Subject: New high-pressure pump for our jetting and test units

Hello,

We build trailer units that clean with water jets and pressure-test pipework. We need our own triplex plunger pump for them, 1,500 a year. It should sit in the middle of the market: price counts, but a stopped crew costs our customers more.

It must deliver at least 10 L/min at 600 bar with its shaft at 1,500 rpm, for about 1,000 hours a year. Our relief valve opens by 660 bar. The water is fresh, filtered and up to 60 °C. It comes from a tank that just floods the inlet, or from the mains at up to 4.1 bar.

Our pulleys have a 30 mm bore and an 8 mm key, and go on either side. The free shaft end must be covered. Hoses are 1/2 NPT for inlet and 3/8 NPT for outlet (ASME B1.20.1), also from either side, and the relief valve needs its own 3/8 NPT port on the pump.

Older frames hold the pump from below with four M10 screws, 170 mm apart lengthwise and 88 mm across. The shaft sits 90 mm above that face and 17 mm in front of the rear pair. Newer units have a flat floor, where the pump must stand by itself and be held with M10 bolts.

The space is 560 mm long, 380 mm wide and 250 mm high. Two people lift the pump in, so 35 kg dry at most.

It works outdoors in rain and spray. Leaking water must not get into the oil. A fitter must be able to change high-pressure seals and valves on site with hand tools, without opening the oil side.

Our works machines, grinds, welds, presses and coats metal. We buy from foundries, forges, plastics moulders, heat treaters and the usual trade suppliers.

Regards,
Purchasing and Product Planning

**Design reasoning**

**What the water asks of the drive**

1. **Design pressure 689 bar.** The relief valve may let the pressure reach 660 bar, so I design for the next common rating, 10,000 psi.

2. **Three 11 mm plungers with a 30 mm stroke.** They sweep 3 × 95 mm² × 30 mm = 8.55 cm³ a turn, or 12.8 L/min at 1,500 rpm. I allow about 13% for late valves, squeezed water and the give of the parts, which leaves about 11 L/min.
   - Each plunger carries 95 mm² × 68.9 MPa = 6.55 kN.
   - A 14 mm plunger with an 18.5 mm stroke sweeps the same volume but loads the drive with 10.6 kN.
   - A 9 mm plunger needs a 45 mm stroke and raises the mean seal speed from 1.5 to 2.2 m/s.

3. **Lying down, with everything in line.** Crank, crossheads, plungers and valves follow each other over 503 mm. Stood upright, that row would be twice the 250 mm height allowed.

**Keeping side load off the ceramic**

4. **Crossheads between rods and plungers.** A 105 mm rod on a 15 mm throw tilts 8.2° at most, which gives 6.55 kN × tan 8.2° = 0.94 kN of side thrust. A bronze crosshead takes it in a 36 mm bore of the crankcase, at about 0.85 MPa. The alumina plunger gets end load only. A 75 mm rod would save 30 mm of length that the brief doesn't need, and raise the thrust to 1.34 kN.

5. **One forged crankshaft in two taper roller bearings.** The throws stand 120° apart. Two plungers can push at once, which bends the middle 38 mm pin to about 67 MPa. The cast aluminium rods run directly on the pins: 6,550 / (38 × 18.6) = 9.3 MPa. Both ends are 30 mm with 8 mm keyways, so the pulley can go on either side.

6. **A one-piece crankcase.** Its 88 mm side openings let the 76 mm crank webs through, so it needs no joint along the shaft. Screwed covers close the openings and carry the bearings. Shims under the covers set the end play. The case is cast in A356 aluminium, because iron with the same walls weighs 2.7 times as much.

**Pulsing pressure kept in round parts**

7. **Three loose cylinders between two blocks.** The alternative is one block with crossing bores. There the pressure would pulse at every crossing, and one crack would scrap all three chambers. Here the pulsing stays in turned parts that can be replaced in threes of matching length, and the manifold sees the steadier outlet pressure. Cylinders, valves and seats are 420 stainless, hardened to 48 HRC. The housing block is 316 and the manifold duplex 1.4462.

8. **Cylinder 39.9 mm outside, 22 mm bore.** Hoop stress at the bore is 68.9 × (39.9² + 22²) / (39.9² − 22²) = 129 MPa in the plain wall, and 146 MPa under the O-ring grooves.

9. **Eight M10 screws clamp the three stacks.** At 21 kN each they give 168 kN, or 56 kN a stack if the stacks match in length. Pressure on the 25 mm sealing rings pushes back with 34 kN. The stacks are therefore matched within 0.02 mm.

10. **Both valves on the plunger's axis.** The inlet valve is a ring that lifts 1.5 mm. Its 5 N spring lets it open at 5 N / 141 mm² = 0.35 bar. The outlet is a 10 mm ceramic ball with no spring. Its lift is only 0.5 mm, so that the returning water shuts it soon. The open gap is 0.5 × sin 45° = 0.35 mm, which is why filtered water matters.

**Two leaks, two ways out**

11. **High-pressure leakage returns to the inlet.** Water that passes the V-packing goes through the packing support and four 3 mm ways in the cylinder wall. The second plunger seal then holds only inlet pressure.

12. **An open well between water and oil.** What passes the second seal is thrown off by a slinger and falls out through a well that is open below. The oil seal runs behind it, on a separate 20 mm rod that never carries the water packing.

**Connections**

13. **Ports on both sides.** A cross gallery joins two 1/2 NPT inlets, and another joins two 3/8 NPT outlets and a third on top for the relief valve. Plugs close the far pair.

14. **Two ways to mount it.** The feet have M10 threads on the 170 × 88 mm pattern, 90 mm below the shaft. Two slotted steel rails, held by two cross bolts, carry the pump on a flat floor.

**Making 1,500 a year**

- Crankcase, covers, rods and caps: gravity die cast in A356, then machined. This asks for draft, fillets and stock on the seats.
- Crankshaft: forged 42CrMo4, turned, hardened and ground, with radii at the pins.
- Blocks: milled from sawn bar, 316 for the housing block and duplex for the manifold. Galleries are straight, so that they can be drilled from the sides.
- Cylinders, valves and seats: turned, drilled, hardened and ground on the sealing faces. The seats are tapped before hardening.
- Crossheads and packing supports: turned phosphor bronze, the supports then ground to length. Plunger rods: turned and ground 316. Crosshead pins: turned, hardened and ground.
- Plunger holders and ball retainers: turned from hexagon bar. PTFE sealing rings and acetal spring retainers: turned. Inlet springs: coiled.
- Filler cap, shaft protector and seal retainers: injection moulded, with even walls and draft. The cap's vent is drilled afterwards, through the open end of its plug.
- Rails: cut from 3 mm sheet, pressed and zinc plated. Shims, washers and slingers are blanked.
- Bought: bearings, seals, packings, alumina plungers, ceramic balls, sight glass, plugs, key and screws.

**Putting it together**

1. Press the dowels into the crankcase. Join each crosshead, plunger rod and connecting rod, and slide them in from the rear.
2. Pass the crankshaft in from the side and screw on the rod caps.
3. Fit bearings, shims and side covers, set the end play, then close the rear.
4. From the front, fit oil seals, slingers, plungers and seal retainers, then the housing block.
5. Add low-pressure seals, supports with packings, cylinders, spring retainers, springs and inlet valves.
6. Load seats and balls into the manifold, offer it up and tighten its eight screws crosswise.
7. Fit plugs, filler cap, key, shaft protector and rails. Fill with oil and test.

**Check against the brief**

- **10 L/min at 600 bar:** to be tested. The estimate is 11.1 L/min even at 689 bar.
- **Pressure to 660 bar, 1,000 hours a year:** to be tested. That is 90 million strokes a year for each plunger.
  - The edges of the return ways are estimated at up to 324 MPa. A 20 mm bore would lower this, but needs a smaller inlet valve.
  - The manifold's gallery crossings are estimated at 344 MPa. In 316, which yields at about 200 MPa, they would give at the first pressure test, and a crack there would let out a jet at 600 bar. The manifold is therefore made of duplex 1.4462, which yields at 450 MPa but costs more to buy and mill. Every stroke loads the return ways, and every unloading the crossings. Both have a small margin, so their fatigue strength in water must be worked out before release, and both places go on a rig.
- **Flooded inlet at 60 °C:** to be tested, and weak. Suction is estimated to cost 0.65 bar, which leaves 1.01 − 0.20 − 0.65 = 0.16 bar above boiling. Mains feed is safer, but the tank is asked for too. The inlet spring alone takes 0.35 bar of that loss, so a softer spring and wider inlet ports must be worked out before release.
- **Mains feed at 4.1 bar:** to be tested at the low-pressure seals and O-rings.
- **Pulley on either side:** the fit is met, with two 30 mm ends, each 58 mm long. Belt pull isn't given, so its load on the bearings is still to be checked.
- **Free end covered:** met. The end stands 68 mm out from the cover's flange, where the protector sits, and the protector is 73.5 mm deep inside. The protector fits either side.
- **Hose and relief ports:** number and places met. The taper threads are to be checked with gauges on the first manifold.
- **Old frames and flat floors:** met. The rails come off for the old frames, and the shaft then sits 17 mm in front of the rear screws, as asked. On a flat floor the rails reach 224 mm in front of the shaft, past the centre of mass, which is estimated at about 170 mm, so the pump stands by itself.
- **Space:** met, at 503 × 338 × 222 mm including the shaft protector and filler cap, where 560 × 380 × 250 mm is allowed.
- **35 kg:** met, at 29 kg.
- **Rain and spray:** to be tested. The case is powder coated and the head is stainless, but the shaft ends are bare steel and need oil.
- **Water kept out of the oil:** to be tested. Leakage has its open well. A vent in the top of the filler cap would take in rain and any direct jet, so the 2 mm vent opens sideways inside the cap's hollow hexagon, 3 mm above the filler boss. It breathes through the gaps where the hexagon's corners overhang the boss. A jet from close by could still splash up through them, so the test includes one.
- **Seals and valves changed on site:** access met. Eight socket screws free the manifold and cylinders, and the oil side stays shut. A stuck valve seat would offer no grip, so each has an M8 thread, 6 mm deep, in the mouth of its bore for a puller. A new seat, cylinder or support must keep its stack within 0.02 mm of the others. Each of these parts is therefore ground, sold and changed in threes alike within 0.006 mm, as 3 × 0.006 = 0.018 mm. The bore floors in both blocks add their own unevenness, so the clamp left on the shortest stack is still to be checked with it.
- **Middle-market price:** not costed.

design.py (build123d, millimetres) builds the pieces and their assembly, and ends with product, the parts list, where each made piece names the folder of its shop programs. Its other words: bodies: what moves as one, the first standing still; joins: how the copies of a body hold; joints: a tree, each at 0 in the pose drawn; holds_by: the pair that keeps a setting, or hand, or load; stops: copies that meet at the end of a range; loops: pins that close a linkage; springs: their two ends; order: each copy with the way it comes from, and how far; show: about six seconds of the product at work; yearly: how many are made in a year; spec: the ratings, loads, sizes and flows of such a product. Part 1 of 2:

FILE: design.py
"""x runs from the crankshaft toward the manifold, y along the crankshaft."""
from math import asin, cos, degrees, radians, sin, sqrt, tan

from build123d import *


AXIS_Z = 146  # crankshaft above the floor
LINES, PHASES = (-45, 0, 45), (120, 0, 240)  # y and crank angle of the three drive lines
THROW, ROD_L = 15, 105
DRAFT, STOCK = 2, 1.5  # of the aluminium castings
SKIM = 1  # stock on the faces of the small castings and of the sawn blocks
EDGE, LEAD = 0.5, 1  # chamfers: an edge break and a lead-in
SEAL_LEAD = 1.5  # length of the lead-in that a seal passes
FLARE = 2 * SEAL_LEAD * tan(radians(30))  # a bore's mouth is that much wider for it
RUN, SLIP, REAM = 0.05, 0.1, 0.03  # play of a running and of a slip fit; a reamer's step over or under size
PILOT, PRESS = 0.02, 0.03  # play of a register, and the interference of a press fit
PITCH, CLEAR, TAP_DEPTH = {6: 1, 8: 1.25, 10: 1.5}, {6: 6.6, 8: 9, 10: 11}, {6: 14, 8: 15, 10: 21}  # by screw size

# Crankcase
CASE_REAR, CASE_MID, CASE_FRONT = -65, 60, 192
CASE_TOP, CASE_BOTTOM = (71, 62.5, 42), (-71, -59, -42)  # heights at those three stations
CASE_SIDES, CASE_R, BLEND = (81, 68), 10, 3
ROOM = ((-67, 135, -59, 59, 20), (40, 130, -54, 56.5, 16), (157, 124, -39, 41, 8))  # x, width, floor, roof, corner
GUIDE_X, GUIDE_H, GUIDE_D = 85, 47, 36  # crosshead guides
ROD_SEAL_X, ROD_SEAL_D, ROD_SEAL_W = 150, 40, 7  # oil seal 20 x 40 x 7
BACKUP_D, BACKUP_HOLE, BACKUP_T = 39.6, 24, 2  # the washer behind it
WELL_X, WELL_W, WELL_H = 164, 134, 45  # drip well, open below
FLANGE_X, BULGE_X, BULGE_Y, BULGE_R, RIB_R, RIB_Y = 162, 140, 46, 30, 3, 74.5
LUG_Y, LUG_Z, LUG_D, LUG_HOLE, LUG_DEPTH = 57, 33, 18, 8.5, 12
BOSS_D, BOSS_Y, BOSS_BLEND, SPIGOT_D = 120, 88.5, 9, 88
FILLER_X, FILLER_Z, FILLER_BOSS = 140, 62, 47
FILLER_M, FILLER_PITCH, FILLER_SEAT, FILLER_SEAT_L = 30, 1.5, 32, 8.5  # the seat clears the run-out of the cap's thread
FOOT_Z, FOOT_Y, FOOT_L, FOOT_W, FOOT_XS = -90, 44, 39, 23, (-23.5, 143.5)
FOOT_TAPS, FOOT_TAP = [(x, y) for x in (-17, 153) for y in (-FOOT_Y, FOOT_Y)], 18  # M10
SKIRT_T, SKIRT_Z, WEB_Z, EARTH_AT, EARTH_D = 8, -72, -85, (115, -64), 4.9
CROSS_XS, CROSS_Z, CROSS_D = (-32, 138), -80, 11
STRUT_XS = [x + 12.5 for x in CROSS_XS]
DOWEL_Y, DOWEL_D, DOWEL_L, DOWEL_SLOT = 79, 6, 16, 8  # the far dowel stands in a slot of the block

# Bearing covers and rear cover
SHIM_T, COVER_T, COVER_PCD, HUB_D, HUB_H, NOTCH = 0.5, 8, 105, 60, 8, (10, 12, 3.2)
NOTCH_X, NOTCH_DEPTH = BOSS_D / 2 + 3, 2
SHIM_D, SHIM_BORE = BOSS_D - 1, SPIGOT_D + 1
SPIGOT_L, COVER_GROOVE = 20, (9, 3.15, 2)  # groove: from the flange, width, depth
BEARING_D, BEARING_BORE, BEARING_T = 72, 35, 18.25  # taper roller bearing 30207
SHAFT_SEAL_D, SHAFT_SEAL_W, SHAFT_SEAL_Z, CUP_RELIEF_D, LIP_D = 50, 8, 5, 63, 38
REAR_W, REAR_H, REAR_T, REAR_R = 162, 139, 8, 12
REAR_SCREWS, REAR_GROOVE = (142, 118), (142, 125, 24, 4, 2.4)  # groove: width, height, corner, across, deep
DOME, DOME_H, DOME_WALL = (128, 110, 18), 22, 5
GAUGE_M, GAUGE_PITCH, GAUGE_BOSS, GAUGE_H, GASKET_T = 26.44, 1.814, 42, 25, 1.7  # G3/4
DRAIN_M, DRAIN_PITCH, DRAIN_BOSS, DRAIN_Z, DRAIN_SEAT = 13.16, 1.337, 27, -44, (18.2, 1.6)  # G1/4

# Crankshaft, rods and crossheads
SHAFT_D, SHAFT_L, SHAFT_END, CENTRE_D = 30, 330, 58, 10
JOURNAL_D, SHAFT_LEAD = BEARING_BORE + 0.02, 2
KEY_W, KEY_H, KEY_L, KEY_Z, KEYWAY_W, KEYWAY_DEPTH = 8, 7, 45, 136, 7.97, 4  # DIN 6885, keyway P9
CRANK_PIN_D, CRANK_PIN_W, WEB_D, WEB_Y, COLLAR_D, COLLAR_Y = 38, 24, 76, 63, 44, 69
PIN_R = 2.5  # fillet of the crank pins, and the chamfer that clears it in the big ends
BIG_END_D, BIG_END_W, SMALL_END_D, SMALL_END_W, SHANK = 52, 23.6, 24, 16, (20, 15, 12)
ROD_BOLT_Y, ROD_BOSS_W, ROD_BOSS_L, CAP_BOSS_L, CAP_HOLE, CAP_SEAT = 26, 16, 24, 20, 8.4, 24
REGISTER_W, REGISTER_H = 63, 2  # the cap fits between two lips of its rod
WRIST_BORE, WRIST_PLAY, WRIST_Z, OIL_HOLE = 14, 0.04, 15, 3
WRIST_D, WRIST_L = WRIST_BORE + PRESS, 29  # the pin is pressed flush with the crosshead's two flats
CROSSHEAD_L, POCKET = 40, (30, 18, 5.5, 29)  # pocket: height, width, corner, depth
VENT_W, VENT_R, VENT_ARC = 4, 12.5, 60  # two kidney slots
STEM_D, STEM_L, TENON_D, TENON_L, PILOT_L = 20, 44, 12, 10, 8  # the plunger rod, with a tenon at each end
SLINGER_D, SLINGER_HOLE, SLINGER_T, STUD_L = 30, TENON_D + 0.2, 1, 20
HOLDER_AF, HOLDER_L, HOLDER_NECK, HOLDER_NECK_L, SOCKET_L = 19, 53, 18, 12, 20
PLUNGER_D, PLUNGER_L, PLUNGER_WAY = 11, 100, 12
RETAINER_WALL, RETAINER_SLOT = 2.5, (7, 24)  # too narrow for a finger

# Head
HEAD_H, BLOCK_W, BLOCK_L, GAP, MANIFOLD_W, MANIFOLD_L = 70, 179, 81, 60, 153, 70
BLOCK_FRONT = CASE_FRONT + BLOCK_L
MANIFOLD_X = BLOCK_FRONT + GAP
BLOCK_SCREWS = [(y, z) for y in (-79, 79) for z in (-25, 25)]
TIE_SCREWS = [(y, z) for y in (-63, -22.5, 22.5, 63) for z in (-21, 21)]
TIE_SINK_D, TIE_SINK = 17.5, 8
INLET_X, OUTLET_X = 17, 52  # from the manifold's rear face
NPT_TAPER, NPT_HEIGHT = 1 / 16, 0.75  # ASME B1.20.1: on the diameter, and the thread's height in pitches, at mid tolerance
INLET_NPT, OUTLET_NPT = (21.13, 1.814, 14), (16.98, 1.411, 12)  # 1/2 and 3/8 NPT: major diameter at the mouth, pitch, depth
PORT_RUN_OUT, PLUG_L, PLUG_OUT = 2.5, 13, 4
INLET_GALLERY, OUTLET_GALLERY, OUTLET_WAY, OUTLET_WAY_L = 12, 8, 18, 57  # the ways are wide, so that no thin web is left where the gallery crosses them
CYLINDER_D = 40
BORE_D, CYLINDER_SINK, CYLINDER_GROOVE = 22, 5.5, (2.5, 1.6)
CYLINDER_L = GAP + 2 * CYLINDER_SINK
CYLINDER_GROOVES = (1.5, CYLINDER_L - 1.5 - CYLINDER_GROOVE[0])  # their rear edges
RETURN_D, RETURN_PCD = 3, 32  # ways through the cylinder's wall join the back of the packing to the inlet
RETURN_APART = 20  # degrees; they stand in two pairs, in which each shields the other from the hoop stress
NECK_D = 32  # support and seat bear on the cylinder within this, and leave those ways open
RING_D, RING_T, RING_CRUSH = 25, 1.25, 0.08  # the closed recess, which its PTFE ring overfills by 3 %
HOLDER_BORE, HOLDER_BORE_L, LOW_SEAL_D, LOW_SEAL_W = 25, 55, 19, 5
KEEPER_D, KEEPER_L, LOW_SEAL_PLAY = 18.8, SEAL_LEAD, 0.2  # the support's rear spigot keeps that seal's lips behind the lead-in
LOW_SEAL_DEPTH = KEEPER_L + LOW_SEAL_PLAY + LOW_SEAL_W
SUPPORT_D, SUPPORT_T, SUPPORT_RIM, SUPPORT_L = 36, 10, 3, 32
FLUSH_D, FLUSH_Z, FLUSH_BORE, FLUSH_BORE_L = 3, 5, 13, 7  # the way from the support's neck to the plunger
PACKING_D, PACKING_Z, PACKING_L, TAKE_UP = 17, 18, 12, 1  # the spring retainer follows the packing that far as it wears
FOLLOWER_L = SUPPORT_L - PACKING_Z - PACKING_L + TAKE_UP
SLEEVE_D, SPRING_D, SPRING_WIRE, SPRING_L, SPRING_FREE = 17.5, 21, 1.4, 16, 21  # on the free spring the valve stays in its bore
VALVE_D, VALVE_T, VALVE_HOLE, VALVE_NOTCH, NOTCH_PCD, VALVE_LIFT = 21.7, 4.5, 8, 6, 26, 1.5
SEAT_D, SEAT_L, SEAT_PAD, SEAT_NOSE, SEAT_HOLE = 34, 30, 7, 4, 6.5
SEAT_PULLER, SEAT_PULLER_L = 8, 6  # M8; it ends within the spigot, which has the chamber's pressure inside and out
SEAT_WAIST, SEAT_WAIST_W, SEAT_FLANGE = 27, 12, 8  # the inlet flows round the waist; the flange behind it carries the clamp
PORT_D, PORT_PCD, PORT_GROOVE, FEED_D, FEED_Z = 3.5, 15, (3, 1), 4.5, INLET_X - CYLINDER_SINK  # groove: width, depth
BALL_D, BALL_LIFT, BALL_GUIDE = 10, 0.5, 10.2  # the ball has no spring: its lift is so short that the flow shuts it
BALL_STOP_M, BALL_STOP_PITCH = 16, 1.5
RELIEF_D, RELIEF_W = 14, 2.5  # at the end of the ball retainer's thread
FLUTE_D, FLUTE_PCD = 4, 10  # the ways past the ball
BALL_STOP_L, BALL_STOP_AF, BALL_STOP_HEAD, BALL_STOP_HOLE, BALL_STOP_PCD = 8, 17, 4, 3, 8.6  # a short plug thread, which takes only the ball's knock
BALL_Z = SEAT_L + SEAT_NOSE - BALL_STOP_L - BALL_LIFT - BALL_D / 2
CONE_Z = BALL_Z - BALL_D / sqrt(2)  # apex of the ball's 90 degree seat
SEAT_THREAD_Z = SEAT_L + SEAT_NOSE - BALL_STOP_L - 1.5 * BALL_STOP_PITCH
FLUTE_Z = CONE_Z + BALL_GUIDE / 2 + 0.3
VALVE_ROOM = CYLINDER_SINK + SEAT_L + 10  # depth of the manifold's bore round the ball retainer
CYLINDER_X, SEAT_X = BLOCK_FRONT - CYLINDER_SINK, MANIFOLD_X + CYLINDER_SINK
PACKING_X = CYLINDER_X - SUPPORT_T + PACKING_Z
SLEEVE_X, SPRING_X = PACKING_X + PACKING_L, SEAT_X - SEAT_PAD - VALVE_T - SPRING_L
SLEEVE_FLANGE = SPRING_X - SLEEVE_X
SLEEVE_L = SLEEVE_FLANGE + SPRING_L - VALVE_LIFT

# Filler cap, shaft protector and rails
CAP_AF, CAP_H, CAP_DOME_D, CAP_DOME_H, CAP_WALL = 51, 9.5, 42, 4.5, 2.5
CAP_PLUG_L, CAP_SHOULDER, CAP_BORE, CAP_GROOVE_Z, CAP_VENT, CAP_VENT_Z = 19, 6, 24, 2, 2, 2.3
GUARD_L, GUARD_TIP, GUARD_ROOT, GUARD_COLLAR, GUARD_COLLAR_H, GUARD_WALL = 76, 41, 53, 66, 14, 2.5
EAR_W, EAR_T, EAR_X = 21, 8, 63
EAR_BOSS = 18  # solid under the whole washer
RAIL_T, RAIL_L, RAIL_Y, RAIL_TOP, RAIL_FOOT, RAIL_BEND, RAIL_R = 3, 297, 53, -69.5, 44, 3, 22
RAIL_H, RAIL_MID = AXIS_Z + RAIL_TOP, CROSS_XS[0] + 108
RAIL_HOLES = [s * x for s in (-1, 1) for x in (15, CROSS_XS[1] - RAIL_MID, RAIL_MID - CROSS_XS[0])]
SLOT_X, SLOT_Y, SLOT_L, SLOT_W = 106, 24, 64, 11
GUSSET_X, GUSSET_W, GUSSET_H, GUSSET_OUT = 61, 22, 28, 14

UP = (Align.CENTER, Align.CENTER, Align.MIN)
DOWN = (Align.CENTER, Align.CENTER, Align.MAX)
SUB = Mode.SUBTRACT
REAR_HOLES = [(i * REAR_SCREWS[0] / 2, j * REAR_SCREWS[1] / 2) for i in (-1, 1) for j in (-1, 1)]
LUGS = [(i * LUG_Y, j * LUG_Z) for i in (-1, 1) for j in (-1, 1)]
DOWELS = [(-DOWEL_Y, 0), (DOWEL_Y, 0)]
BORES = [(y, 0) for y in LINES]
RETURNS = [at for side in (-1, 1) for at in PolarLocations(RETURN_PCD / 2, 2, side * RETURN_APART / 2)]
THROWS = [(THROW * cos(radians(a)), THROW * sin(radians(a)), -y) for y, a in zip(LINES, PHASES)]


def section(*points):
    """A half section to revolve about Z, from (diameter, z) corners."""
    with BuildSketch(Plane.XZ) as s:
        Polygon(*[(d / 2, z) for d, z in points], align=None)
    return s.sketch


def drilled(d, depth, point=140):
    """A blind hole down from z = 0, with the drill's point."""
    with BuildPart() as p:
        revolve(section((0, 0), (d, 0), (d, -depth), (0, -depth - d / 2 / tan(radians(point / 2)))), Axis.Z)
    return p.part


def tapped(d, depth=None, pitch=None, point=140):
    """A blind thread down from z = 0; the tap drill goes two pitches deeper."""
    depth, pitch = depth or TAP_DEPTH[d], pitch or PITCH[d]
    with BuildPart() as p:
        Cylinder(d / 2, depth, align=DOWN)
        add(drilled(tap_drill(d, pitch), depth + 2 * pitch, point))
    return p.part


def reamed(d, depth):
    """A blind reamed hole down from z = 0; its pilot goes 1 deeper."""
    with BuildPart() as p:
        Cylinder(d / 2, depth, align=DOWN)
        add(drilled(round(d) - 0.2, depth + 1))
    return p.part


def tap_drill(d, pitch):
    return round(d - pitch + 0.01, 1) if d - pitch < 13 else round(2 * (d - pitch) - 0.1) / 2


def funnel(d):
    """The lead-in of a seal's bore, down from z = 0."""
    with BuildPart() as p:
        Cone(d / 2, (d + FLARE) / 2, SEAL_LEAD, align=DOWN)
    return p.part


def pipe_bore(d, pitch, depth):
    """The tapered bore that a pipe thread is cut in: its diameter at the mouth and at the floor, and its depth."""
    minor, floor = d - 2 * NPT_HEIGHT * pitch, depth + PORT_RUN_OUT
    return minor, minor - floor * NPT_TAPER, floor


def pipe_end(d, pitch, depth):
    """The major diameter at a port's small end. Port and plug are cut to the 1:16 taper; like all threads they are drawn plain, at this size"""
    return d - depth * NPT_TAPER


def pipe_port(d, pitch, depth):
    """A taper pipe thread down from z = 0, in its tapered bore."""
    mouth, end, floor = pipe_bore(d, pitch, depth)
    with BuildPart() as p:
        Cylinder(pipe_end(d, pitch, depth) / 2, depth, align=DOWN)
        Cone(end / 2, mouth / 2, floor, align=DOWN)
        Cone(d / 2 - EDGE, d / 2 + EDGE, 2 * EDGE, align=DOWN)
    return p.part


def ring(outer, inner, height):
    with BuildPart() as p:
        Cylinder(outer / 2, height, align=UP)
        Hole(inner / 2)
    return p.part


def rim(part, d, z):
    """The circular edges of that diameter at that height."""
    return [e for e in part.edges().filter_by(GeomType.CIRCLE) if abs(2 * e.radius - d) < 0.2 and abs(e.arc_center.Z - z) < 0.01]


def case_room():
    """The oil room, drawn out to the rear, round the block that guides the crossheads."""
    with BuildPart() as p:
        for x, width, floor, roof, corner in ROOM:
            with BuildSketch(Plane.YZ.offset(x)), Locations((0, (floor + roof) / 2)):
                RectangleRounded(width, roof - floor, corner)
        loft(ruled=True)
        with BuildSketch(Plane.YZ.offset(GUIDE_X)) as guides:
            Circle(GUIDE_H / 2)
            with GridLocations(3 * LINES[2], 0, 2, 1):
                SlotCenterToCenter(LINES[2], GUIDE_H)
            fillet([v for v in guides.vertices() if abs(abs(v.X) - LINES[2] / 2) < 0.1], 5)
        extrude(amount=WELL_X - GUIDE_X, taper=-1.2, mode=SUB)
    return p.part


def crankcase_casting():
    """Parted on the middle plane, with stock on every face that is machined."""
    rear, front = CASE_REAR - STOCK, CASE_FRONT + STOCK
    stations = (rear - 4, CASE_MID, front + 4)
    with BuildPart() as p:
        with BuildSketch(Plane.XZ):  # the near half of the tapering body
            with BuildLine():
                top, bottom = ThreePointArc(*zip(stations, CASE_TOP)), ThreePointArc(*zip(stations, CASE_BOTTOM))
                Line(top @ 0, bottom @ 0)
                Line(top @ 1, bottom @ 1)
            make_face()
        extrude(amount=BOSS_Y, taper=DRAFT)
        with BuildSketch():
            Polygon((rear, 0), (rear, -CASE_SIDES[0]), (front, -CASE_SIDES[1]), (front, 0), align=None)
        extrude(amount=BOSS_D, both=True, mode=Mode.INTERSECT)
        fillet([e for e in p.edges() if e.length > CASE_FRONT and e.center().Y < -1], CASE_R)

        with BuildSketch(Plane.XZ.offset(BOSS_Y + STOCK)):  # bearing boss
            Circle(BOSS_D / 2)
        extrude(amount=-25, taper=-DRAFT)
        fillet(p.edges(Select.NEW), BOSS_BLEND)

        with BuildSketch(Plane.XY.offset(FILLER_Z + STOCK)), Locations((FILLER_X, 0)):  # filler boss
            Circle(FILLER_BOSS / 2)
            split(bisect_by=Plane.XZ)
        extrude(amount=-25)
        fillet([e for e in p.edges(Select.NEW) if e.center().Y < -1], 5)

        with BuildSketch(Plane.XY.offset(FOOT_Z - STOCK)):  # feet and the skirt between them
            with Locations([(x, -FOOT_Y) for x in FOOT_XS]):
                SlotOverall(FOOT_L, FOOT_W)
            with Locations((FOOT_XS[0], -FOOT_Y - FOOT_W / 2)):
                Rectangle(FOOT_XS[1] - FOOT_XS[0], SKIRT_T, align=Align.MIN)
        extrude(amount=52, taper=-1.5)
        fillet(p.edges(Select.NEW), BLEND)
        with BuildSketch(Plane.XZ), Locations((sum(FOOT_XS) / 2, SKIRT_Z)):
            Trapezoid(FOOT_XS[1] - FOOT_XS[0] - FOOT_L + 8, 20, 55, align=(Align.CENTER, Align.MAX))
        extrude(amount=BOSS_Y, mode=SUB)

        with BuildPart(), Locations(Plane.YZ.offset(BULGE_X)), Locations((-BULGE_Y, 0)):  # bulge over the outer rod seal
            Sphere(BULGE_R)
            Cylinder(BULGE_R, front - BULGE_X, align=UP)
        fillet([e for e in p.edges(Select.NEW) if e.center().X < CASE_FRONT], CASE_R)
        with BuildPart() as flange:  # front flange, as wide as the housing block
            with BuildSketch(Plane.XZ.offset(BLOCK_W / 2)), Locations((FLANGE_X, 0)):
                Rectangle(front - FLANGE_X + 5, HEAD_H, align=(Align.MIN, Align.CENTER))
            extrude(amount=-30, taper=-DRAFT)
            fillet([e for e in flange.edges() if e.center().X < front and e.center().Y < -70], 6)
            split(bisect_by=Plane.YZ.offset(front), keep=Keep.BOTTOM)
        fillet([e for e in p.edges(Select.NEW) if e.center().X < CASE_FRONT], BLEND)
        with BuildSketch(Plane((CASE_MID - 5, -RIB_Y, 0), z_dir=(front - rear, CASE_SIDES[0] - CASE_SIDES[1], 0))):  # side rib
            Circle(RIB_R)
        extrude(amount=BULGE_X - CASE_MID)
        with BuildSketch(Plane.YZ.offset(front)), Locations([(y, z) for y, z in LUGS if y < 0]):  # spare lugs
            Circle(LUG_D / 2)
        extrude(amount=-25, taper=-DRAFT)
        mirror(about=Plane.XZ)

        with BuildSketch(Plane.XY.offset(WEB_Z)), Locations([(x, 0) for x in STRUT_XS]):  # webs that take the rail bolts' clamp
            Rectangle(SKIRT_T, 2 * FOOT_Y)
        extrude(amount=42, taper=-1.5)

        add(case_room(), mode=SUB)
        with BuildSketch(Plane.YZ.offset(WELL_X)) as well:
            SlotOverall(WELL_W, WELL_H)
            with Locations((0, HEAD_H / 2 - 3)):
                RectangleRounded(2 * LINES[2] - 6, HEAD_H + 20, 6, align=(Align.CENTER, Align.MAX))
            fillet([v for v in well.vertices() if abs(abs(v.Y) - WELL_H / 2) < 0.1 and abs(v.X) < LINES[2] - 1], 2)
        extrude(amount=front - WELL_X, taper=-DRAFT, mode=SUB)
        with BuildSketch(Plane.YZ.offset(WELL_X)), Locations(BORES):  # cored holes
            Circle(GUIDE_D / 2 - STOCK)
        extrude(amount=GUIDE_X - WELL_X, taper=1, mode=SUB)
        with BuildSketch(Plane.XZ.offset(BOSS_Y + STOCK), Plane.XZ.rotated((0, 0, 180)).offset(BOSS_Y + STOCK)):
            Circle(SPIGOT_D / 2 - STOCK)
        extrude(amount=-28, taper=DRAFT, mode=SUB)
        with BuildSketch(Plane.XY.offset(FILLER_Z + STOCK)), Locations((FILLER_X, 0)):
            Circle(FILLER_M / 2 - FILLER_PITCH - 1)
        extrude(amount=-25, taper=DRAFT, mode=SUB)
    return p.part


def case_faces():
    """The machined faces, each as a plane that looks outward: front, rear, feet, filler, near and far boss."""
    return [Plane.YZ.offset(CASE_FRONT), Plane((CASE_REAR, 0, 0), (0, 1, 0), (-1, 0, 0)), Plane((0, 0, FOOT_Z), (1, 0, 0), (0, 0, -1)),
            Plane.XY.offset(FILLER_Z), *[Plane((0, way * BOSS_Y, 0), (1, 0, 0), (0, way, 0)) for way in (-1, 1)]]

def make_crankcase():
    front, rear, feet, filler, *sides = case_faces()
    with BuildPart() as p:
        add(crankcase_casting())
        for face in (front, rear, feet):
            split(bisect_by=face, keep=Keep.BOTTOM)
        for way, side in zip((-1, 1), sides):  # bearing bore, cover threads, rail seat, earthing hole
            with Locations(side):
                Cylinder(BOSS_D / 2 + 5, 5, align=UP, mode=SUB)
                Cylinder(SPIGOT_D / 2, 28, align=DOWN, mode=SUB)
                Cone(SPIGOT_D / 2, SPIGOT_D / 2 + LEAD, LEAD, align=DOWN, mode=SUB)
                with PolarLocations(COVER_PCD / 2, 8):
                    add(tapped(8), mode=SUB)
            with Locations((RAIL_MID, way * (RAIL_Y + 5), RAIL_TOP)):
                Box(RAIL_L, 10, 30, align=DOWN, mode=SUB)
            with Locations(Plane((EARTH_AT[0], way * FOOT_Y, EARTH_AT[1]), z_dir=(0, way, 0))):
                Cylinder(EARTH_D / 2, FOOT_W, align=UP, mode=SUB)
        with Locations(Plane.XZ), Locations([(x, CROSS_Z) for x in CROSS_XS]):
            Hole(CROSS_D / 2)
        with Locations(front):
            with Locations(BORES):
                Cylinder(GUIDE_D / 2, CASE_FRONT - GUIDE_X + 1, align=DOWN, mode=SUB)
                Cylinder(ROD_SEAL_D / 2, CASE_FRONT - ROD_SEAL_X + BACKUP_T, align=DOWN, mode=SUB)
                with Locations((0, 0, WELL_X - CASE_FRONT)):
                    add(funnel(ROD_SEAL_D), mode=SUB)
            with Locations(BLOCK_SCREWS):
                add(tapped(10), mode=SUB)
            with Locations(LUGS):
                add(drilled(LUG_HOLE, LUG_DEPTH), mode=SUB)
            with Locations(DOWELS):
                add(reamed(DOWEL_D - REAM, DOWEL_L / 2), mode=SUB)
        with Locations(rear), Locations(REAR_HOLES):
            add(tapped(6), mode=SUB)
        with Locations(feet), Locations(FOOT_TAPS):
            add(tapped(10, FOOT_TAP, point=118), mode=SUB)
        with Locations(filler), Locations((FILLER_X, 0)):
            Cylinder(FILLER_BOSS / 2 + 3, 5, align=UP, mode=SUB)
            Cylinder(FILLER_SEAT / 2, FILLER_SEAT_L, align=DOWN, mode=SUB)
            Cone(FILLER_SEAT / 2, FILLER_SEAT / 2 + LEAD, LEAD, align=DOWN, mode=SUB)
            Cylinder(FILLER_M / 2, 24, align=DOWN, mode=SUB)
    return p.part


CUP_Z = COLLAR_Y + BEARING_T - BOSS_Y - SHIM_T  # the bearing cup's shoulder, from the cover's seat
COVER_BORE = [(BEARING_D, -SPIGOT_L), (BEARING_D, CUP_Z), (CUP_RELIEF_D, CUP_Z), (CUP_RELIEF_D, 1), (SHAFT_SEAL_D, 1),
              (SHAFT_SEAL_D, SHAFT_SEAL_Z + SHAFT_SEAL_W), (LIP_D, SHAFT_SEAL_Z + SHAFT_SEAL_W), (LIP_D, COVER_T + HUB_H)]
COVER_SEATS = [(BEARING_D + FLARE, -SPIGOT_L), (BEARING_D, SEAL_LEAD - SPIGOT_L), *COVER_BORE[1:4],  # that bore with its two lead-ins
               (SHAFT_SEAL_D + FLARE, 1), (SHAFT_SEAL_D, 1 + SEAL_LEAD), *COVER_BORE[5:]]


def bearing_cover_casting():
    with BuildPart() as p:
        with BuildSketch(Plane.XY.offset(-SKIM)):
            Circle(BOSS_D / 2)
        extrude(amount=COVER_T + SKIM, taper=DRAFT)
        with BuildSketch(Plane.XY.offset(COVER_T)):
            Circle(HUB_D / 2)
        extrude(amount=HUB_H, taper=3)
        fillet(p.edges().filter_by_position(Axis.Z, COVER_T, COVER_T + HUB_H).filter_by(GeomType.CIRCLE), 1.5)
        with BuildSketch(Plane.XY.offset(-SPIGOT_L - SKIM)):
            Circle(SPIGOT_D / 2 + SKIM)
        extrude(amount=SPIGOT_L, taper=-DRAFT)
        cored = [(d - 2 * SKIM - (1.5 if i % 2 else 0.2), z - SKIM) for i, (d, z) in enumerate(COVER_BORE[:-1])]
        revolve(section((0, -SPIGOT_L - SKIM), *cored, (LIP_D - 3, COVER_T + HUB_H), (0, COVER_T + HUB_H)), Axis.Z, mode=SUB)
    return p.part


def make_bearing_cover():
    at, width, depth = COVER_GROOVE
    spigot = SPIGOT_D - RUN
    with BuildPart() as p:
        add(bearing_cover_casting())
        revolve(section((BOSS_D + 2, 0), (spigot, 0), (spigot, LEAD - SPIGOT_L), (spigot - 2 * LEAD, -SPIGOT_L), *COVER_SEATS,
                        (0, COVER_T + HUB_H), (0, -SPIGOT_L - 2), (BOSS_D + 2, -SPIGOT_L - 2)), Axis.Z, mode=SUB)
        with Locations((0, 0, -at - width)):
            add(ring(SPIGOT_D, SPIGOT_D - 2 * depth, width), mode=SUB)
        with PolarLocations(COVER_PCD / 2, 8):
            Hole(CLEAR[8] / 2)
        with BuildSketch(), PolarLocations(NOTCH_X, 2):  # prying notches
            RectangleRounded(*NOTCH)
        extrude(amount=NOTCH_DEPTH, mode=SUB)
    return p.part


def make_shim():
    """One half of a split shim."""
    with BuildPart() as p:
        with BuildSketch():
            Circle(SHIM_D / 2)
            Circle(SHIM_BORE / 2, mode=SUB)
            split(bisect_by=Plane.ZX)
            with PolarLocations(COVER_PCD / 2, 4, 22.5, 180):
                Circle(CLEAR[8] / 2, mode=SUB)
        extrude(amount=SHIM_T)
    return p.part


def rear_cover_casting():
    """z points away from the crankcase, y up."""
    with BuildPart() as p:
        with BuildSketch(Plane.XY.offset(-SKIM)):
            RectangleRounded(REAR_W, REAR_H, REAR_R)
        extrude(amount=REAR_T + SKIM, taper=DRAFT)
        with BuildSketch(Plane.XY.offset(REAR_T)):
            RectangleRounded(*DOME)
        extrude(amount=DOME_H - REAR_T, taper=35)
        fillet(p.edges(Select.NEW) + p.edges().group_by(Axis.Z)[-1], 5)
        with BuildSketch(Plane.XY.offset(GAUGE_H + SKIM)):  # bosses of gauge and drain
            Circle(GAUGE_BOSS / 2)
            with Locations((0, DRAIN_Z)):
                Circle(DRAIN_BOSS / 2)
        extrude(amount=REAR_T - GAUGE_H - SKIM, taper=-3)
        with BuildPart(mode=SUB) as hollow:
            with BuildSketch(Plane.XY.offset(-SKIM)):
                RectangleRounded(*DOME)
            extrude(amount=DOME_H - DOME_WALL + SKIM, taper=35)
            fillet(hollow.edges().group_by(Axis.Z)[-1], BLEND)
        with BuildSketch(Plane.XY.offset(DOME_H - DOME_WALL)):
            Circle(GAUGE_BOSS / 2 - 2)
            with Locations((0, DRAIN_Z)):
                Circle(DRAIN_BOSS / 2 - 1)
        extrude(amount=-5, taper=3)
        with BuildSketch():
            Circle(GAUGE_M / 2 - GAUGE_PITCH)
        extrude(amount=GAUGE_H + SKIM, taper=3, mode=SUB)
    return p.part


def make_rear_cover():
    width, height, corner, across, deep = REAR_GROOVE
    with BuildPart() as p:
        add(rear_cover_casting())
        split(bisect_by=Plane.XY)
        split(bisect_by=Plane.XY.offset(GAUGE_H), keep=Keep.BOTTOM)
        with BuildSketch():
            RectangleRounded(width + across, height + across, corner + across / 2)
            RectangleRounded(width - across, height - across, corner - across / 2, mode=SUB)
        extrude(amount=deep, mode=SUB)
        with Locations(REAR_HOLES):
            Hole(CLEAR[6] / 2)
        Hole(GAUGE_M / 2)
        with Locations((0, DRAIN_Z, GAUGE_H)):
            CounterBoreHole(DRAIN_M / 2, DRAIN_SEAT[0] / 2, DRAIN_SEAT[1], GAUGE_H)
    return p.part


def make_crankshaft():
    """Along z; the journals are m6 in their bearings."""
    end, shoulder = SHAFT_L / 2, SHAFT_L / 2 - SHAFT_END
    with BuildPart() as p:
        revolve(section((0, 0), (WEB_D, 0), (WEB_D, WEB_Y), (COLLAR_D, WEB_Y), (COLLAR_D, COLLAR_Y), (JOURNAL_D, COLLAR_Y),
                        (JOURNAL_D, shoulder - SHAFT_LEAD), (BEARING_BORE - SEAL_LEAD, shoulder), (SHAFT_D, shoulder),
                        (SHAFT_D, end - SHAFT_LEAD), (SHAFT_D - 2 * SHAFT_LEAD, end), (0, end)), Axis.Z)
        with Locations((0, 0, end)):
            add(tapped(8), mode=SUB)
            Cone(0, CENTRE_D / 2, CENTRE_D / 2, align=DOWN, mode=SUB)
        with BuildSketch(Plane.YZ.offset(SHAFT_D / 2 - KEYWAY_DEPTH)), Locations((0, KEY_Z)):
            SlotOverall(KEY_L, KEYWAY_W, rotation=90)
        extrude(amount=KEY_H, mode=SUB)
        mirror(about=Plane.XY)
        for x, y, z in THROWS:
            with BuildSketch(Plane.XZ.shift_origin((x, 0, z)).offset(-y)), Locations(((CRANK_PIN_D - RUN) / 2, 0)):
                RectangleRounded(WEB_D, CRANK_PIN_W, PIN_R, align=(Align.MIN, Align.CENTER))
            revolve(axis=Axis((x, y, 0), (0, 0, 1)), mode=SUB)
    return p.part


def big_end_casting(boss_l, past=STOCK):
    """Half a big end on the +x side of its joint, with two screw bosses that reach past the joint."""
    with BuildPart() as p:
        with BuildSketch():
            Circle(BIG_END_D / 2)
            Circle(CRANK_PIN_D / 2 - STOCK, mode=SUB)
            split(bisect_by=Plane.YZ.offset(-STOCK))
        extrude(amount=BIG_END_W / 2 + SKIM, taper=DRAFT)
        with BuildSketch(), Locations((-past, -ROD_BOLT_Y - 1), (-past, ROD_BOLT_Y + 1)):
            Rectangle(boss_l + past, ROD_BOSS_W - 1, align=(Align.MIN, Align.CENTER))
        extrude(amount=ROD_BOSS_W / 2, taper=DRAFT)
        mirror(about=Plane.XY)
    return p.part


def rod_casting():
    root, tip, thick = SHANK
    with BuildPart() as p:
        with BuildSketch() as shank:  # it flares into both ends
            Polygon((0, -root / 2), (ROD_L, -tip / 2), (ROD_L, tip / 2), (0, root / 2), align=None)
            Circle(BIG_END_D / 2 - 1)
            with Locations((ROD_L, 0)):
                Circle(SMALL_END_D / 2 - 1)
            fillet([v for v in shank.vertices() if abs(v.Y) > 1], 12)
            split(bisect_by=Plane.YZ.offset(CRANK_PIN_D / 2))
            with Locations((ROD_L, 0)):
                Circle(WRIST_D / 2, mode=SUB)
        extrude(amount=thick / 2, taper=DRAFT)
        with BuildSketch(Plane.XY.offset(thick / 2)), Locations((ROD_L / 2 + 7, 0)):  # I-section
            SlotOverall(ROD_L / 2, tip / 2)
        extrude(amount=-3, taper=15, mode=SUB)
        with BuildSketch(), Locations((ROD_L, 0)):
            Circle(SMALL_END_D / 2)
        extrude(amount=SMALL_END_W / 2 + SKIM, taper=DRAFT)
        with Locations((ROD_L, 0)):
            Cone(WRIST_D / 2 - STOCK, WRIST_D / 2 - 1.1, SMALL_END_W / 2 + SKIM, align=UP, mode=SUB)
        mirror(about=Plane.XY)
        add(big_end_casting(ROD_BOSS_L, REGISTER_H + SKIM))
    return p.part


def big_end_bore():
    mouth, side = CRANK_PIN_D + 2 * PIN_R, BIG_END_W / 2
    with BuildPart() as p:
        revolve(section((0, -side), (mouth, -side), (CRANK_PIN_D, PIN_R - side), (CRANK_PIN_D, side - PIN_R), (mouth, side), (0, side)), Axis.Z)
    return p.part


def make_rod():
    with BuildPart() as p:
        add(rod_casting())
        with Locations((-REGISTER_H, 0)):
            Box(2 * ROD_L, ROD_L, BIG_END_W, align=(Align.MIN, Align.CENTER, Align.CENTER), mode=Mode.INTERSECT)
        Box(REGISTER_H, REGISTER_W, BIG_END_W, align=(Align.MAX, Align.CENTER, Align.CENTER), mode=SUB)  # the joint, between two lips
        add(big_end_bore(), mode=SUB)
        with Locations((ROD_L, 0)):
            Hole((WRIST_D + WRIST_PLAY) / 2)
            with Locations((0, 0, -SMALL_END_W / 2 - 1), (0, 0, SMALL_END_W / 2 + 1)):
                Cylinder(SMALL_END_D / 2 + 1, 2, mode=SUB)
        with Locations(Plane.YZ.offset(ROD_L)):  # oil hole, on the side that carries no load
            Cylinder(OIL_HOLE / 2, SMALL_END_D, align=UP, mode=SUB)
        with Locations(Plane.ZY), Locations((0, -ROD_BOLT_Y), (0, ROD_BOLT_Y)):
            add(tapped(8), mode=SUB)
    return p.part


def make_rod_cap():
    with BuildPart() as p:
        add(big_end_casting(CAP_BOSS_L + SKIM))
        Box(BIG_END_D, ROD_L, BIG_END_W, align=(Align.MIN, Align.CENTER, Align.CENTER), mode=Mode.INTERSECT)
        with GridLocations(0, REGISTER_W - PILOT + ROD_BOSS_W, 1, 2):  # rebates for the rod's lips
            Box(REGISTER_H + 2 * SLIP, ROD_BOSS_W, BIG_END_W, align=(Align.MIN, Align.CENTER, Align.CENTER), mode=SUB)
        add(big_end_bore(), mode=SUB)
        with Locations(Plane.YZ.offset(CAP_BOSS_L)), Locations((-ROD_BOLT_Y, 0), (ROD_BOLT_Y, 0)):
            Hole(CAP_HOLE / 2)
            Cylinder(CAP_SEAT / 2, 10, align=UP, mode=SUB)
        with Locations(Plane.YZ):
            Hole(OIL_HOLE / 2)
    return p.part


def make_crosshead():
    """Oil and air pass along its flats and through its slots, so that it doesn't pump against the rod seal."""
    with BuildPart() as p:
        Cylinder((GUIDE_D - RUN) / 2, CROSSHEAD_L, align=UP)
        chamfer(p.edges().filter_by(GeomType.CIRCLE), LEAD)
        Box(GUIDE_D, WRIST_L, CROSSHEAD_L, align=UP, mode=Mode.INTERSECT)
        with BuildSketch():
            RectangleRounded(*POCKET[:3])
        extrude(amount=POCKET[3], mode=SUB)
        with BuildSketch(Plane.XY.offset(CROSSHEAD_L)):
            for side in (0, 180):
                SlotArc(Edge.make_circle(VENT_R, start_angle=side - VENT_ARC / 2, end_angle=side + VENT_ARC / 2), VENT_W)
        extrude(amount=-CROSSHEAD_L, mode=SUB)
        with Locations((0, 0, CROSSHEAD_L)):
            CounterSinkHole(TENON_D / 2, TENON_D / 2 + EDGE, counter_sink_angle=90)
        with Locations(Plane.XZ), Locations((0, WRIST_Z)):
            Hole(WRIST_BORE / 2)
    return p.part


def make_plunger_rod():
    """z = 0 bears on the crosshead; the front tenon centres the plunger holder."""
    tenon, pilot, tip = TENON_D + PRESS, TENON_D - PILOT, STEM_L + PILOT_L
    with BuildPart() as p:
        revolve(section((0, -TENON_L), (tenon - 2 * EDGE, -TENON_L), (tenon, LEAD - TENON_L), (tenon, 0), (STEM_D, 0), (STEM_D, STEM_L - SEAL_LEAD),
                        (STEM_D - SEAL_LEAD, STEM_L), (pilot, STEM_L), (pilot, tip - LEAD), (pilot - 2 * EDGE, tip), (0, tip)), Axis.Z)
        with Locations((0, 0, tip)):
            add(tapped(6, STUD_L / 2 + 1), mode=SUB)
    return p.part


def make_crosshead_pin():
    with BuildPart() as p:
        Cylinder(WRIST_D / 2, WRIST_L, align=UP)
        chamfer(p.edges().filter_by(GeomType.CIRCLE), LEAD)
    return p.part


def make_seal_washer():
    return ring(BACKUP_D, BACKUP_HOLE, BACKUP_T)


def make_slinger():
    return ring(SLINGER_D, SLINGER_HOLE, SLINGER_T)


def make_plunger_holder():
    hexagon = HOLDER_L - HOLDER_NECK_L
    with BuildPart() as p:
        with BuildSketch():
            RegularPolygon(HOLDER_AF / 2, 6, major_radius=False)
        extrude(amount=HOLDER_L)
        revolve(section((0, 0), (HOLDER_NECK, 0), (HOLDER_NECK + 6, 3), (HOLDER_NECK + 6, hexagon - 3), (HOLDER_NECK, hexagon),
                        (HOLDER_NECK, HOLDER_L), (0, HOLDER_L)), Axis.Z, mode=Mode.INTERSECT)
        Cylinder(TENON_D / 2, PILOT_L, align=UP, mode=SUB)
        add(tapped(6, PILOT_L + STUD_L / 2 + 2), rotation=(180, 0, 0), mode=SUB)
        with Locations((0, 0, HOLDER_L)):
            Cylinder((PLUNGER_D + REAM) / 2, SOCKET_L, align=DOWN, mode=SUB)
    return p.part


RETAINER_L = CASE_FRONT - ROD_SEAL_X - ROD_SEAL_W


def retainer_cone(wall):
    r = ROD_SEAL_D / 2 - 0.15 - wall
    with BuildPart() as p:
        Cone(r, r - RETAINER_L * tan(radians(0.8)), RETAINER_L, align=UP)
    return p.part


def make_seal_retainer():
    with BuildPart() as p:
        add(retainer_cone(0))
        add(retainer_cone(RETAINER_WALL), mode=SUB)
        with BuildSketch(Plane.YZ), Locations((0, RETAINER_L)):  # drain slots
            Trapezoid(RETAINER_SLOT[0], RETAINER_SLOT[1], 87, rotation=180, align=(Align.CENTER, Align.MIN))
        extrude(amount=ROD_SEAL_D, both=True, mode=SUB)
    return p.part


BLOCK_STEPS = ((CYLINDER_D, CYLINDER_SINK + 0.5), (SUPPORT_D, CYLINDER_SINK + SUPPORT_T), (LOW_SEAL_D, CYLINDER_SINK + SUPPORT_T + LOW_SEAL_DEPTH))
MANIFOLD_STEPS = (BLOCK_STEPS[0], (SEAT_D, CYLINDER_SINK + SEAT_L), (RING_D, CYLINDER_SINK + SEAT_L + RING_T), (BORE_D, VALVE_ROOM))


def box_faces(length, width):
    """The six faces of a block of the head, each as a plane that looks outward: front, rear, top, bottom, near and far side."""
    return [Plane((length, 0, 0), (0, 1, 0), (1, 0, 0)), Plane((0, 0, 0), (0, 1, 0), (-1, 0, 0)),
            *[Plane((0, 0, way * HEAD_H / 2), (1, 0, 0), (0, 0, way)) for way in (1, -1)],
            *[Plane((0, way * width / 2, 0), (1, 0, 0), (0, way, 0)) for way in (-1, 1)]]


def make_housing_block():
    """x from the crankcase's face forward."""
    front, rear, *_ = box_faces(BLOCK_L, BLOCK_W)
    with BuildPart() as p:
        Box(BLOCK_L, BLOCK_W, HEAD_H, align=(Align.MIN, Align.CENTER, Align.CENTER))
        chamfer(p.faces().sort_by(Axis.X)[-1].edges(), EDGE)
        with Locations(front):
            with Locations(BORES):
                Hole(PLUNGER_WAY / 2)
                for d, depth in BLOCK_STEPS:
                    Cylinder(d / 2, depth, align=DOWN, mode=SUB)
                Cone(CYLINDER_D / 2, CYLINDER_D / 2 + LEAD, LEAD, align=DOWN, mode=SUB)
                with Locations((0, 0, -CYLINDER_SINK - SUPPORT_T)):
                    add(funnel(LOW_SEAL_D), mode=SUB)
            with Locations(BLOCK_SCREWS):
                Hole(CLEAR[10] / 2)
            with Locations(TIE_SCREWS):
                add(tapped(10), mode=SUB)
        with Locations(rear):
            with Locations(BORES):
                Cylinder(HOLDER_BORE / 2, HOLDER_BORE_L, align=DOWN, mode=SUB)
            with Locations(DOWELS):
                add(reamed(DOWEL_D + REAM, DOWEL_L / 2 + 1), mode=SUB)
        with BuildSketch(rear), Locations(DOWELS[1]):
            SlotOverall(DOWEL_SLOT, DOWEL_D + REAM)
        extrude(amount=-DOWEL_L / 2 - 1, mode=SUB)
    return p.part

def make_manifold():
    """x from the rear face forward."""
    front, rear, top, _, *sides = box_faces(MANIFOLD_L, MANIFOLD_W)
    with BuildPart() as p:
        Box(MANIFOLD_L, MANIFOLD_W, HEAD_H, align=(Align.MIN, Align.CENTER, Align.CENTER))
        chamfer(p.faces().sort_by(Axis.X)[-1].edges(), EDGE)
        with Locations(front), Locations(TIE_SCREWS):
            CounterBoreHole(CLEAR[10] / 2, TIE_SINK_D / 2, TIE_SINK)
        with Locations(rear), Locations(BORES):
            for d, depth in MANIFOLD_STEPS:
                Cylinder(d / 2, depth, align=DOWN, mode=SUB)
            Cone(CYLINDER_D / 2, CYLINDER_D / 2 + LEAD, LEAD, align=DOWN, mode=SUB)
            add(drilled(OUTLET_WAY, OUTLET_WAY_L), mode=SUB)
        with Locations(Plane.XZ):
            for x, d in ((INLET_X, INLET_GALLERY), (OUTLET_X, OUTLET_GALLERY)):
                with Locations((x, 0)):
                    Hole(d / 2)
        with Locations(sides), Locations((INLET_X, 0)):
            add(pipe_port(*INLET_NPT), mode=SUB)
        with Locations(*sides, top), Locations((OUTLET_X, 0)):
            add(pipe_port(*OUTLET_NPT), mode=SUB)
        with Locations(top), Locations((OUTLET_X, 0)):
            Cylinder(OUTLET_GALLERY / 2, HEAD_H / 2, align=DOWN, mode=SUB)
    return p.part


def make_cylinder():
    """Both ends are alike."""
    width, depth = CYLINDER_GROOVE
    with BuildPart() as p:
        Cylinder((CYLINDER_D - SLIP) / 2, CYLINDER_L, align=UP)
        chamfer(p.edges().filter_by(GeomType.CIRCLE), EDGE)
        Hole(BORE_D / 2)
        with Locations((0, 0, 0), (0, 0, CYLINDER_L - RING_T)):
            Cylinder(RING_D / 2, RING_T, align=UP, mode=SUB)
        with Locations([(0, 0, z) for z in CYLINDER_GROOVES]):
            add(ring(CYLINDER_D, CYLINDER_D - 2 * depth, width), mode=SUB)
        with Locations(RETURNS):
            Hole(RETURN_D / 2)
    return p.part


def make_sealing_ring():
    return ring(RING_D - RUN, BORE_D, RING_T + RING_CRUSH)


def make_packing_support():
    """The packing lies in its nose; inlet water reaches the plunger behind it."""
    with BuildPart() as p:
        Cylinder((SUPPORT_D - PILOT) / 2, SUPPORT_RIM, align=UP)
        Cylinder(NECK_D / 2, SUPPORT_T, align=UP)
        Cylinder((BORE_D - RUN) / 2, SUPPORT_L, align=UP)
        Cylinder(KEEPER_D / 2, KEEPER_L, align=DOWN)
        chamfer(rim(p, BORE_D, SUPPORT_L) + rim(p, SUPPORT_D, 0), EDGE)
        with Locations((0, 0, -KEEPER_L)):
            Cylinder(FLUSH_BORE / 2, KEEPER_L + FLUSH_BORE_L, align=UP, mode=SUB)
        with Locations((0, 0, SUPPORT_L)):
            CounterBoreHole(PLUNGER_D / 2 + RUN, PACKING_D / 2, SUPPORT_L - PACKING_Z)
            add(funnel(PACKING_D), mode=SUB)
        with Locations(Plane.YZ), Locations((0, FLUSH_Z)):
            Hole(FLUSH_D / 2)
    return p.part


def make_spring_retainer():
    """The inlet spring presses its rear end onto the packing; its front end stops the valve."""
    with BuildPart() as p:
        Cylinder(PACKING_D / 2 - SLIP, FOLLOWER_L, align=UP)
        with Locations((0, 0, FOLLOWER_L)):
            Cylinder(BORE_D / 2 - SLIP, SLEEVE_FLANGE - FOLLOWER_L, align=UP)
            Cylinder(SLEEVE_D / 2, SLEEVE_L - FOLLOWER_L, align=UP)
        chamfer(rim(p, SLEEVE_D, SLEEVE_L), EDGE)
        Hole(PLUNGER_WAY / 2)
    return p.part


def make_inlet_valve():
    """Either face seals."""
    with BuildPart() as p:
        add(ring(VALVE_D, VALVE_HOLE, VALVE_T))
        with PolarLocations(NOTCH_PCD / 2, 4):
            Hole(VALVE_NOTCH / 2)
    return p.part


def make_valve_seat():
    """z = 0 is the shoulder that the cylinder bears on."""
    body, spigot, tip = SEAT_D - SLIP, BORE_D - RUN, SEAT_L + SEAT_NOSE
    core, thread = BALL_STOP_M - BALL_STOP_PITCH, SEAT_THREAD_Z
    with BuildPart() as p:
        revolve(section((SEAT_HOLE, -SEAT_PAD), (spigot - 2 * EDGE, -SEAT_PAD), (spigot, SEAL_LEAD - SEAT_PAD), (spigot, 0), (NECK_D, 0),
                        (NECK_D, FEED_Z), (body, FEED_Z), (body, SEAT_L - EDGE), (body - 2 * EDGE, SEAT_L),
                        (spigot, SEAT_L), (spigot, tip), (BALL_STOP_M, tip), (BALL_STOP_M, thread), (core, thread), (core, thread - RELIEF_W),
                        (BALL_GUIDE, thread - RELIEF_W), (BALL_GUIDE, CONE_Z + BALL_GUIDE / 2), (SEAT_HOLE, CONE_Z + SEAT_HOLE / 2)), Axis.Z)
        with Locations((0, 0, SEAT_FLANGE)):
            add(ring(SEAT_D, SEAT_WAIST, SEAT_WAIST_W), mode=SUB)
        with Locations((0, 0, -SEAT_PAD)):  # this groove spreads the inlet pressure under the valve
            add(ring(PORT_PCD + PORT_GROOVE[0], PORT_PCD - PORT_GROOVE[0], PORT_GROOVE[1]), mode=SUB)
        with Locations(Location((0, 0, -SEAT_PAD), (180, 0, 0))):  # puller thread
            add(tapped(SEAT_PULLER, SEAT_PULLER_L), mode=SUB)
        with Locations((0, 0, FLUTE_Z)), PolarLocations(FLUTE_PCD / 2, 6):
            Cylinder(FLUTE_D / 2, BALL_D, align=UP, mode=SUB)
        with PolarLocations(PORT_PCD / 2, 6):  # six inlet ports, each fed from the waist
            with Locations(Location((0, 0, -SEAT_PAD), (180, 0, 0))):
                add(drilled(PORT_D, SEAT_PAD + FEED_Z, 118), mode=SUB)
            with Locations(Location(((SEAT_WAIST - PORT_PCD) / 2, 0, FEED_Z), (0, 90, 0))):
                add(drilled(FEED_D, (SEAT_WAIST - PORT_PCD) / 2 + 1, 118), mode=SUB)
    return p.part


def make_ball_retainer():
    with BuildPart() as p:
        with BuildSketch():
            RegularPolygon(BALL_STOP_AF / 2, 6, major_radius=False)
        extrude(amount=BALL_STOP_HEAD)
        Cylinder(BALL_STOP_M / 2, BALL_STOP_L, align=DOWN)
        chamfer(rim(p, BALL_STOP_M, -BALL_STOP_L), LEAD)
        with Locations((0, 0, -RELIEF_W)):
            add(ring(BALL_STOP_M, RELIEF_D, RELIEF_W), mode=SUB)
        with PolarLocations(BALL_STOP_PCD / 2, 6):
            Hole(BALL_STOP_HOLE / 2)
    return p.part


def make_inlet_spring():
    """The room that the coil takes up as fitted."""
    return ring(SPRING_D, SPRING_D - 2 * SPRING_WIRE, SPRING_L)


def filler_cap_moulding():
    """A hexagon shell with a low dome, ribbed to its hollow plug; z = 0 sits on the filler boss."""
    roof = CAP_H - CAP_WALL
    with BuildPart() as p:
        with BuildSketch() as hexagon:
            RegularPolygon(CAP_AF / 2, 6, major_radius=False)
            fillet(hexagon.vertices(), 4)
        extrude(amount=CAP_H, taper=1.5)
        fillet(p.edges().group_by(Axis.Z)[-1], 1.5)
        with BuildSketch(Plane.XZ):
            with BuildLine():
                Polyline((0, CAP_H + CAP_DOME_H), (0, CAP_H), (CAP_DOME_D / 2, CAP_H), (CAP_DOME_D / 2 - 0.5, CAP_H + 1.5))
                TangentArc((0, CAP_H + CAP_DOME_H), (CAP_DOME_D / 2 - 0.5, CAP_H + 1.5), tangent=(1, 0))
            make_face()
        revolve(axis=Axis.Z)
        with BuildSketch():
            add(hexagon.sketch)
            offset(amount=-CAP_WALL)
        extrude(amount=roof, taper=1.5, mode=SUB)
        with Locations((0, 0, roof)):
            Cone(CAP_DOME_D / 2 - 1, CAP_DOME_D / 2 - 3, CAP_WALL - 0.5, align=UP, mode=SUB)
        with BuildSketch(Plane.XY.offset(-CAP_PLUG_L)):
            Circle(FILLER_SEAT / 2 + 0.1)
        extrude(amount=CAP_PLUG_L + CAP_H, taper=-0.6)
        with BuildSketch(Plane.XY.offset(1)), PolarLocations(CAP_AF / 2 - 5.5, 6, 30):
            Rectangle(8, 1.5)
        extrude(amount=CAP_H - 1.2, taper=-1)
        with BuildSketch(Plane.XY.offset(-CAP_PLUG_L)):
            Circle(CAP_BORE / 2 + 0.3)
        extrude(amount=CAP_PLUG_L + CAP_H + 1.5, taper=0.6, mode=SUB)
    return p.part


def make_filler_cap():
    plug, width, depth = FILLER_SEAT - 2 * SLIP, *CYLINDER_GROOVE
    with BuildPart() as p:
        add(filler_cap_moulding())
        revolve(section((FILLER_M - 2 * LEAD, -CAP_PLUG_L), (FILLER_M, LEAD - CAP_PLUG_L), (FILLER_M, -CAP_SHOULDER), (plug, -CAP_SHOULDER),
                        (plug, 0), (FILLER_SEAT + 3, 0), (FILLER_SEAT + 3, -CAP_PLUG_L)), Axis.Z, mode=SUB)
        with Locations((0, 0, -CAP_GROOVE_Z - width)):
            add(ring(FILLER_SEAT, FILLER_SEAT - 2 * depth, width), mode=SUB)
        with Locations(Location(((CAP_BORE + FILLER_SEAT) / 4, 0, CAP_VENT_Z), (0, 45, 0))):  # vent, drilled from the open plug into the hexagon, which hoods it
            Cylinder(CAP_VENT / 2, 10, mode=SUB)
    return p.part


def make_shaft_protector():
    w, h = GUARD_WALL, GUARD_COLLAR_H
    with BuildPart() as p:
        revolve(section((0, 0), (GUARD_COLLAR, 0), (GUARD_COLLAR - 1, h), (GUARD_ROOT, h), (GUARD_TIP, GUARD_L), (0, GUARD_L)), Axis.Z)
        fillet(rim(p, GUARD_TIP, GUARD_L) + rim(p, GUARD_COLLAR - 1, h), 3.5)
        fillet(rim(p, GUARD_ROOT, h), 2)
        with BuildSketch():  # ears
            RectangleRounded(2 * EAR_X, EAR_W, 2)
        extrude(amount=EAR_T, taper=1.5)
        for z, length, thick in ((EAR_T, COVER_PCD - 17, 2.4), (30, GUARD_ROOT - 4, 1.6)):  # a gusset on each ear
            with BuildSketch(Plane.XY.offset(z)):
                Rectangle(length, thick)
        loft()
        revolve(section((0, 0), (GUARD_COLLAR - 2 * w + 2 * LEAD, 0), (GUARD_COLLAR - 2 * w, LEAD),  # the mouth clears the hub's fillet
                        (GUARD_COLLAR - 2 * w - 0.6, h - w - 1), (GUARD_COLLAR - 2 * w - 2.6, h - w),
                        (GUARD_ROOT - 2 * w + 0.5, h - w), (GUARD_TIP - 2 * w + 0.7, GUARD_L - w - 1), (GUARD_TIP - 2 * w - 1.3, GUARD_L - w),
                        (0, GUARD_L - w)), Axis.Z, mode=SUB)
        with BuildSketch():  # the ears are cored from below, round their screw bosses
            RectangleRounded(2 * (EAR_X - w), EAR_W - 2 * w, 1)
            Circle(GUARD_COLLAR / 2, mode=SUB)
        extrude(amount=EAR_T - w, taper=1.5, mode=SUB)
        with PolarLocations(COVER_PCD / 2, 2):
            Cone(EAR_BOSS / 2, EAR_BOSS / 2 + 0.2, EAR_T - w, align=UP)
            Cone(CLEAR[8] / 2 + 0.2, CLEAR[8] / 2, EAR_T, align=UP, mode=SUB)
    return p.part


def rail_form(skin, reach=0):
    """All that lies inside the rail's angle, down to skin under its inner face; the heel is at y = z = 0 and the foot points to -y."""
    inside = RAIL_T - skin
    with BuildPart() as p:
        with Locations((0, -inside, inside)):
            Box(RAIL_L + 2 * reach, RAIL_FOOT + reach, RAIL_H + reach, align=(Align.CENTER, Align.MAX, Align.MIN))
        fillet(p.edges().filter_by(Axis.X).group_by(Axis.Z)[0].sort_by(Axis.Y)[-1], RAIL_BEND + skin)
        grow = 1 - skin * sqrt((2 / GUSSET_W) ** 2 + 1 / GUSSET_OUT ** 2 + 1 / GUSSET_H ** 2) + skin / GUSSET_OUT + skin / GUSSET_H
        for x in (-GUSSET_X, GUSSET_X):
            with BuildSketch(Plane((x, -inside, inside)), mode=Mode.PRIVATE) as base:
                Polygon((-GUSSET_W / 2 * grow, 0), (0, -GUSSET_OUT * grow), (GUSSET_W / 2 * grow, 0), align=None)
                fillet(base.vertices().sort_by(Axis.Y)[0], RAIL_T + 1 - skin)
            loft([base.sketch.face(), Vertex(x, -inside, inside + GUSSET_H * grow)], mode=SUB)
    return p.part
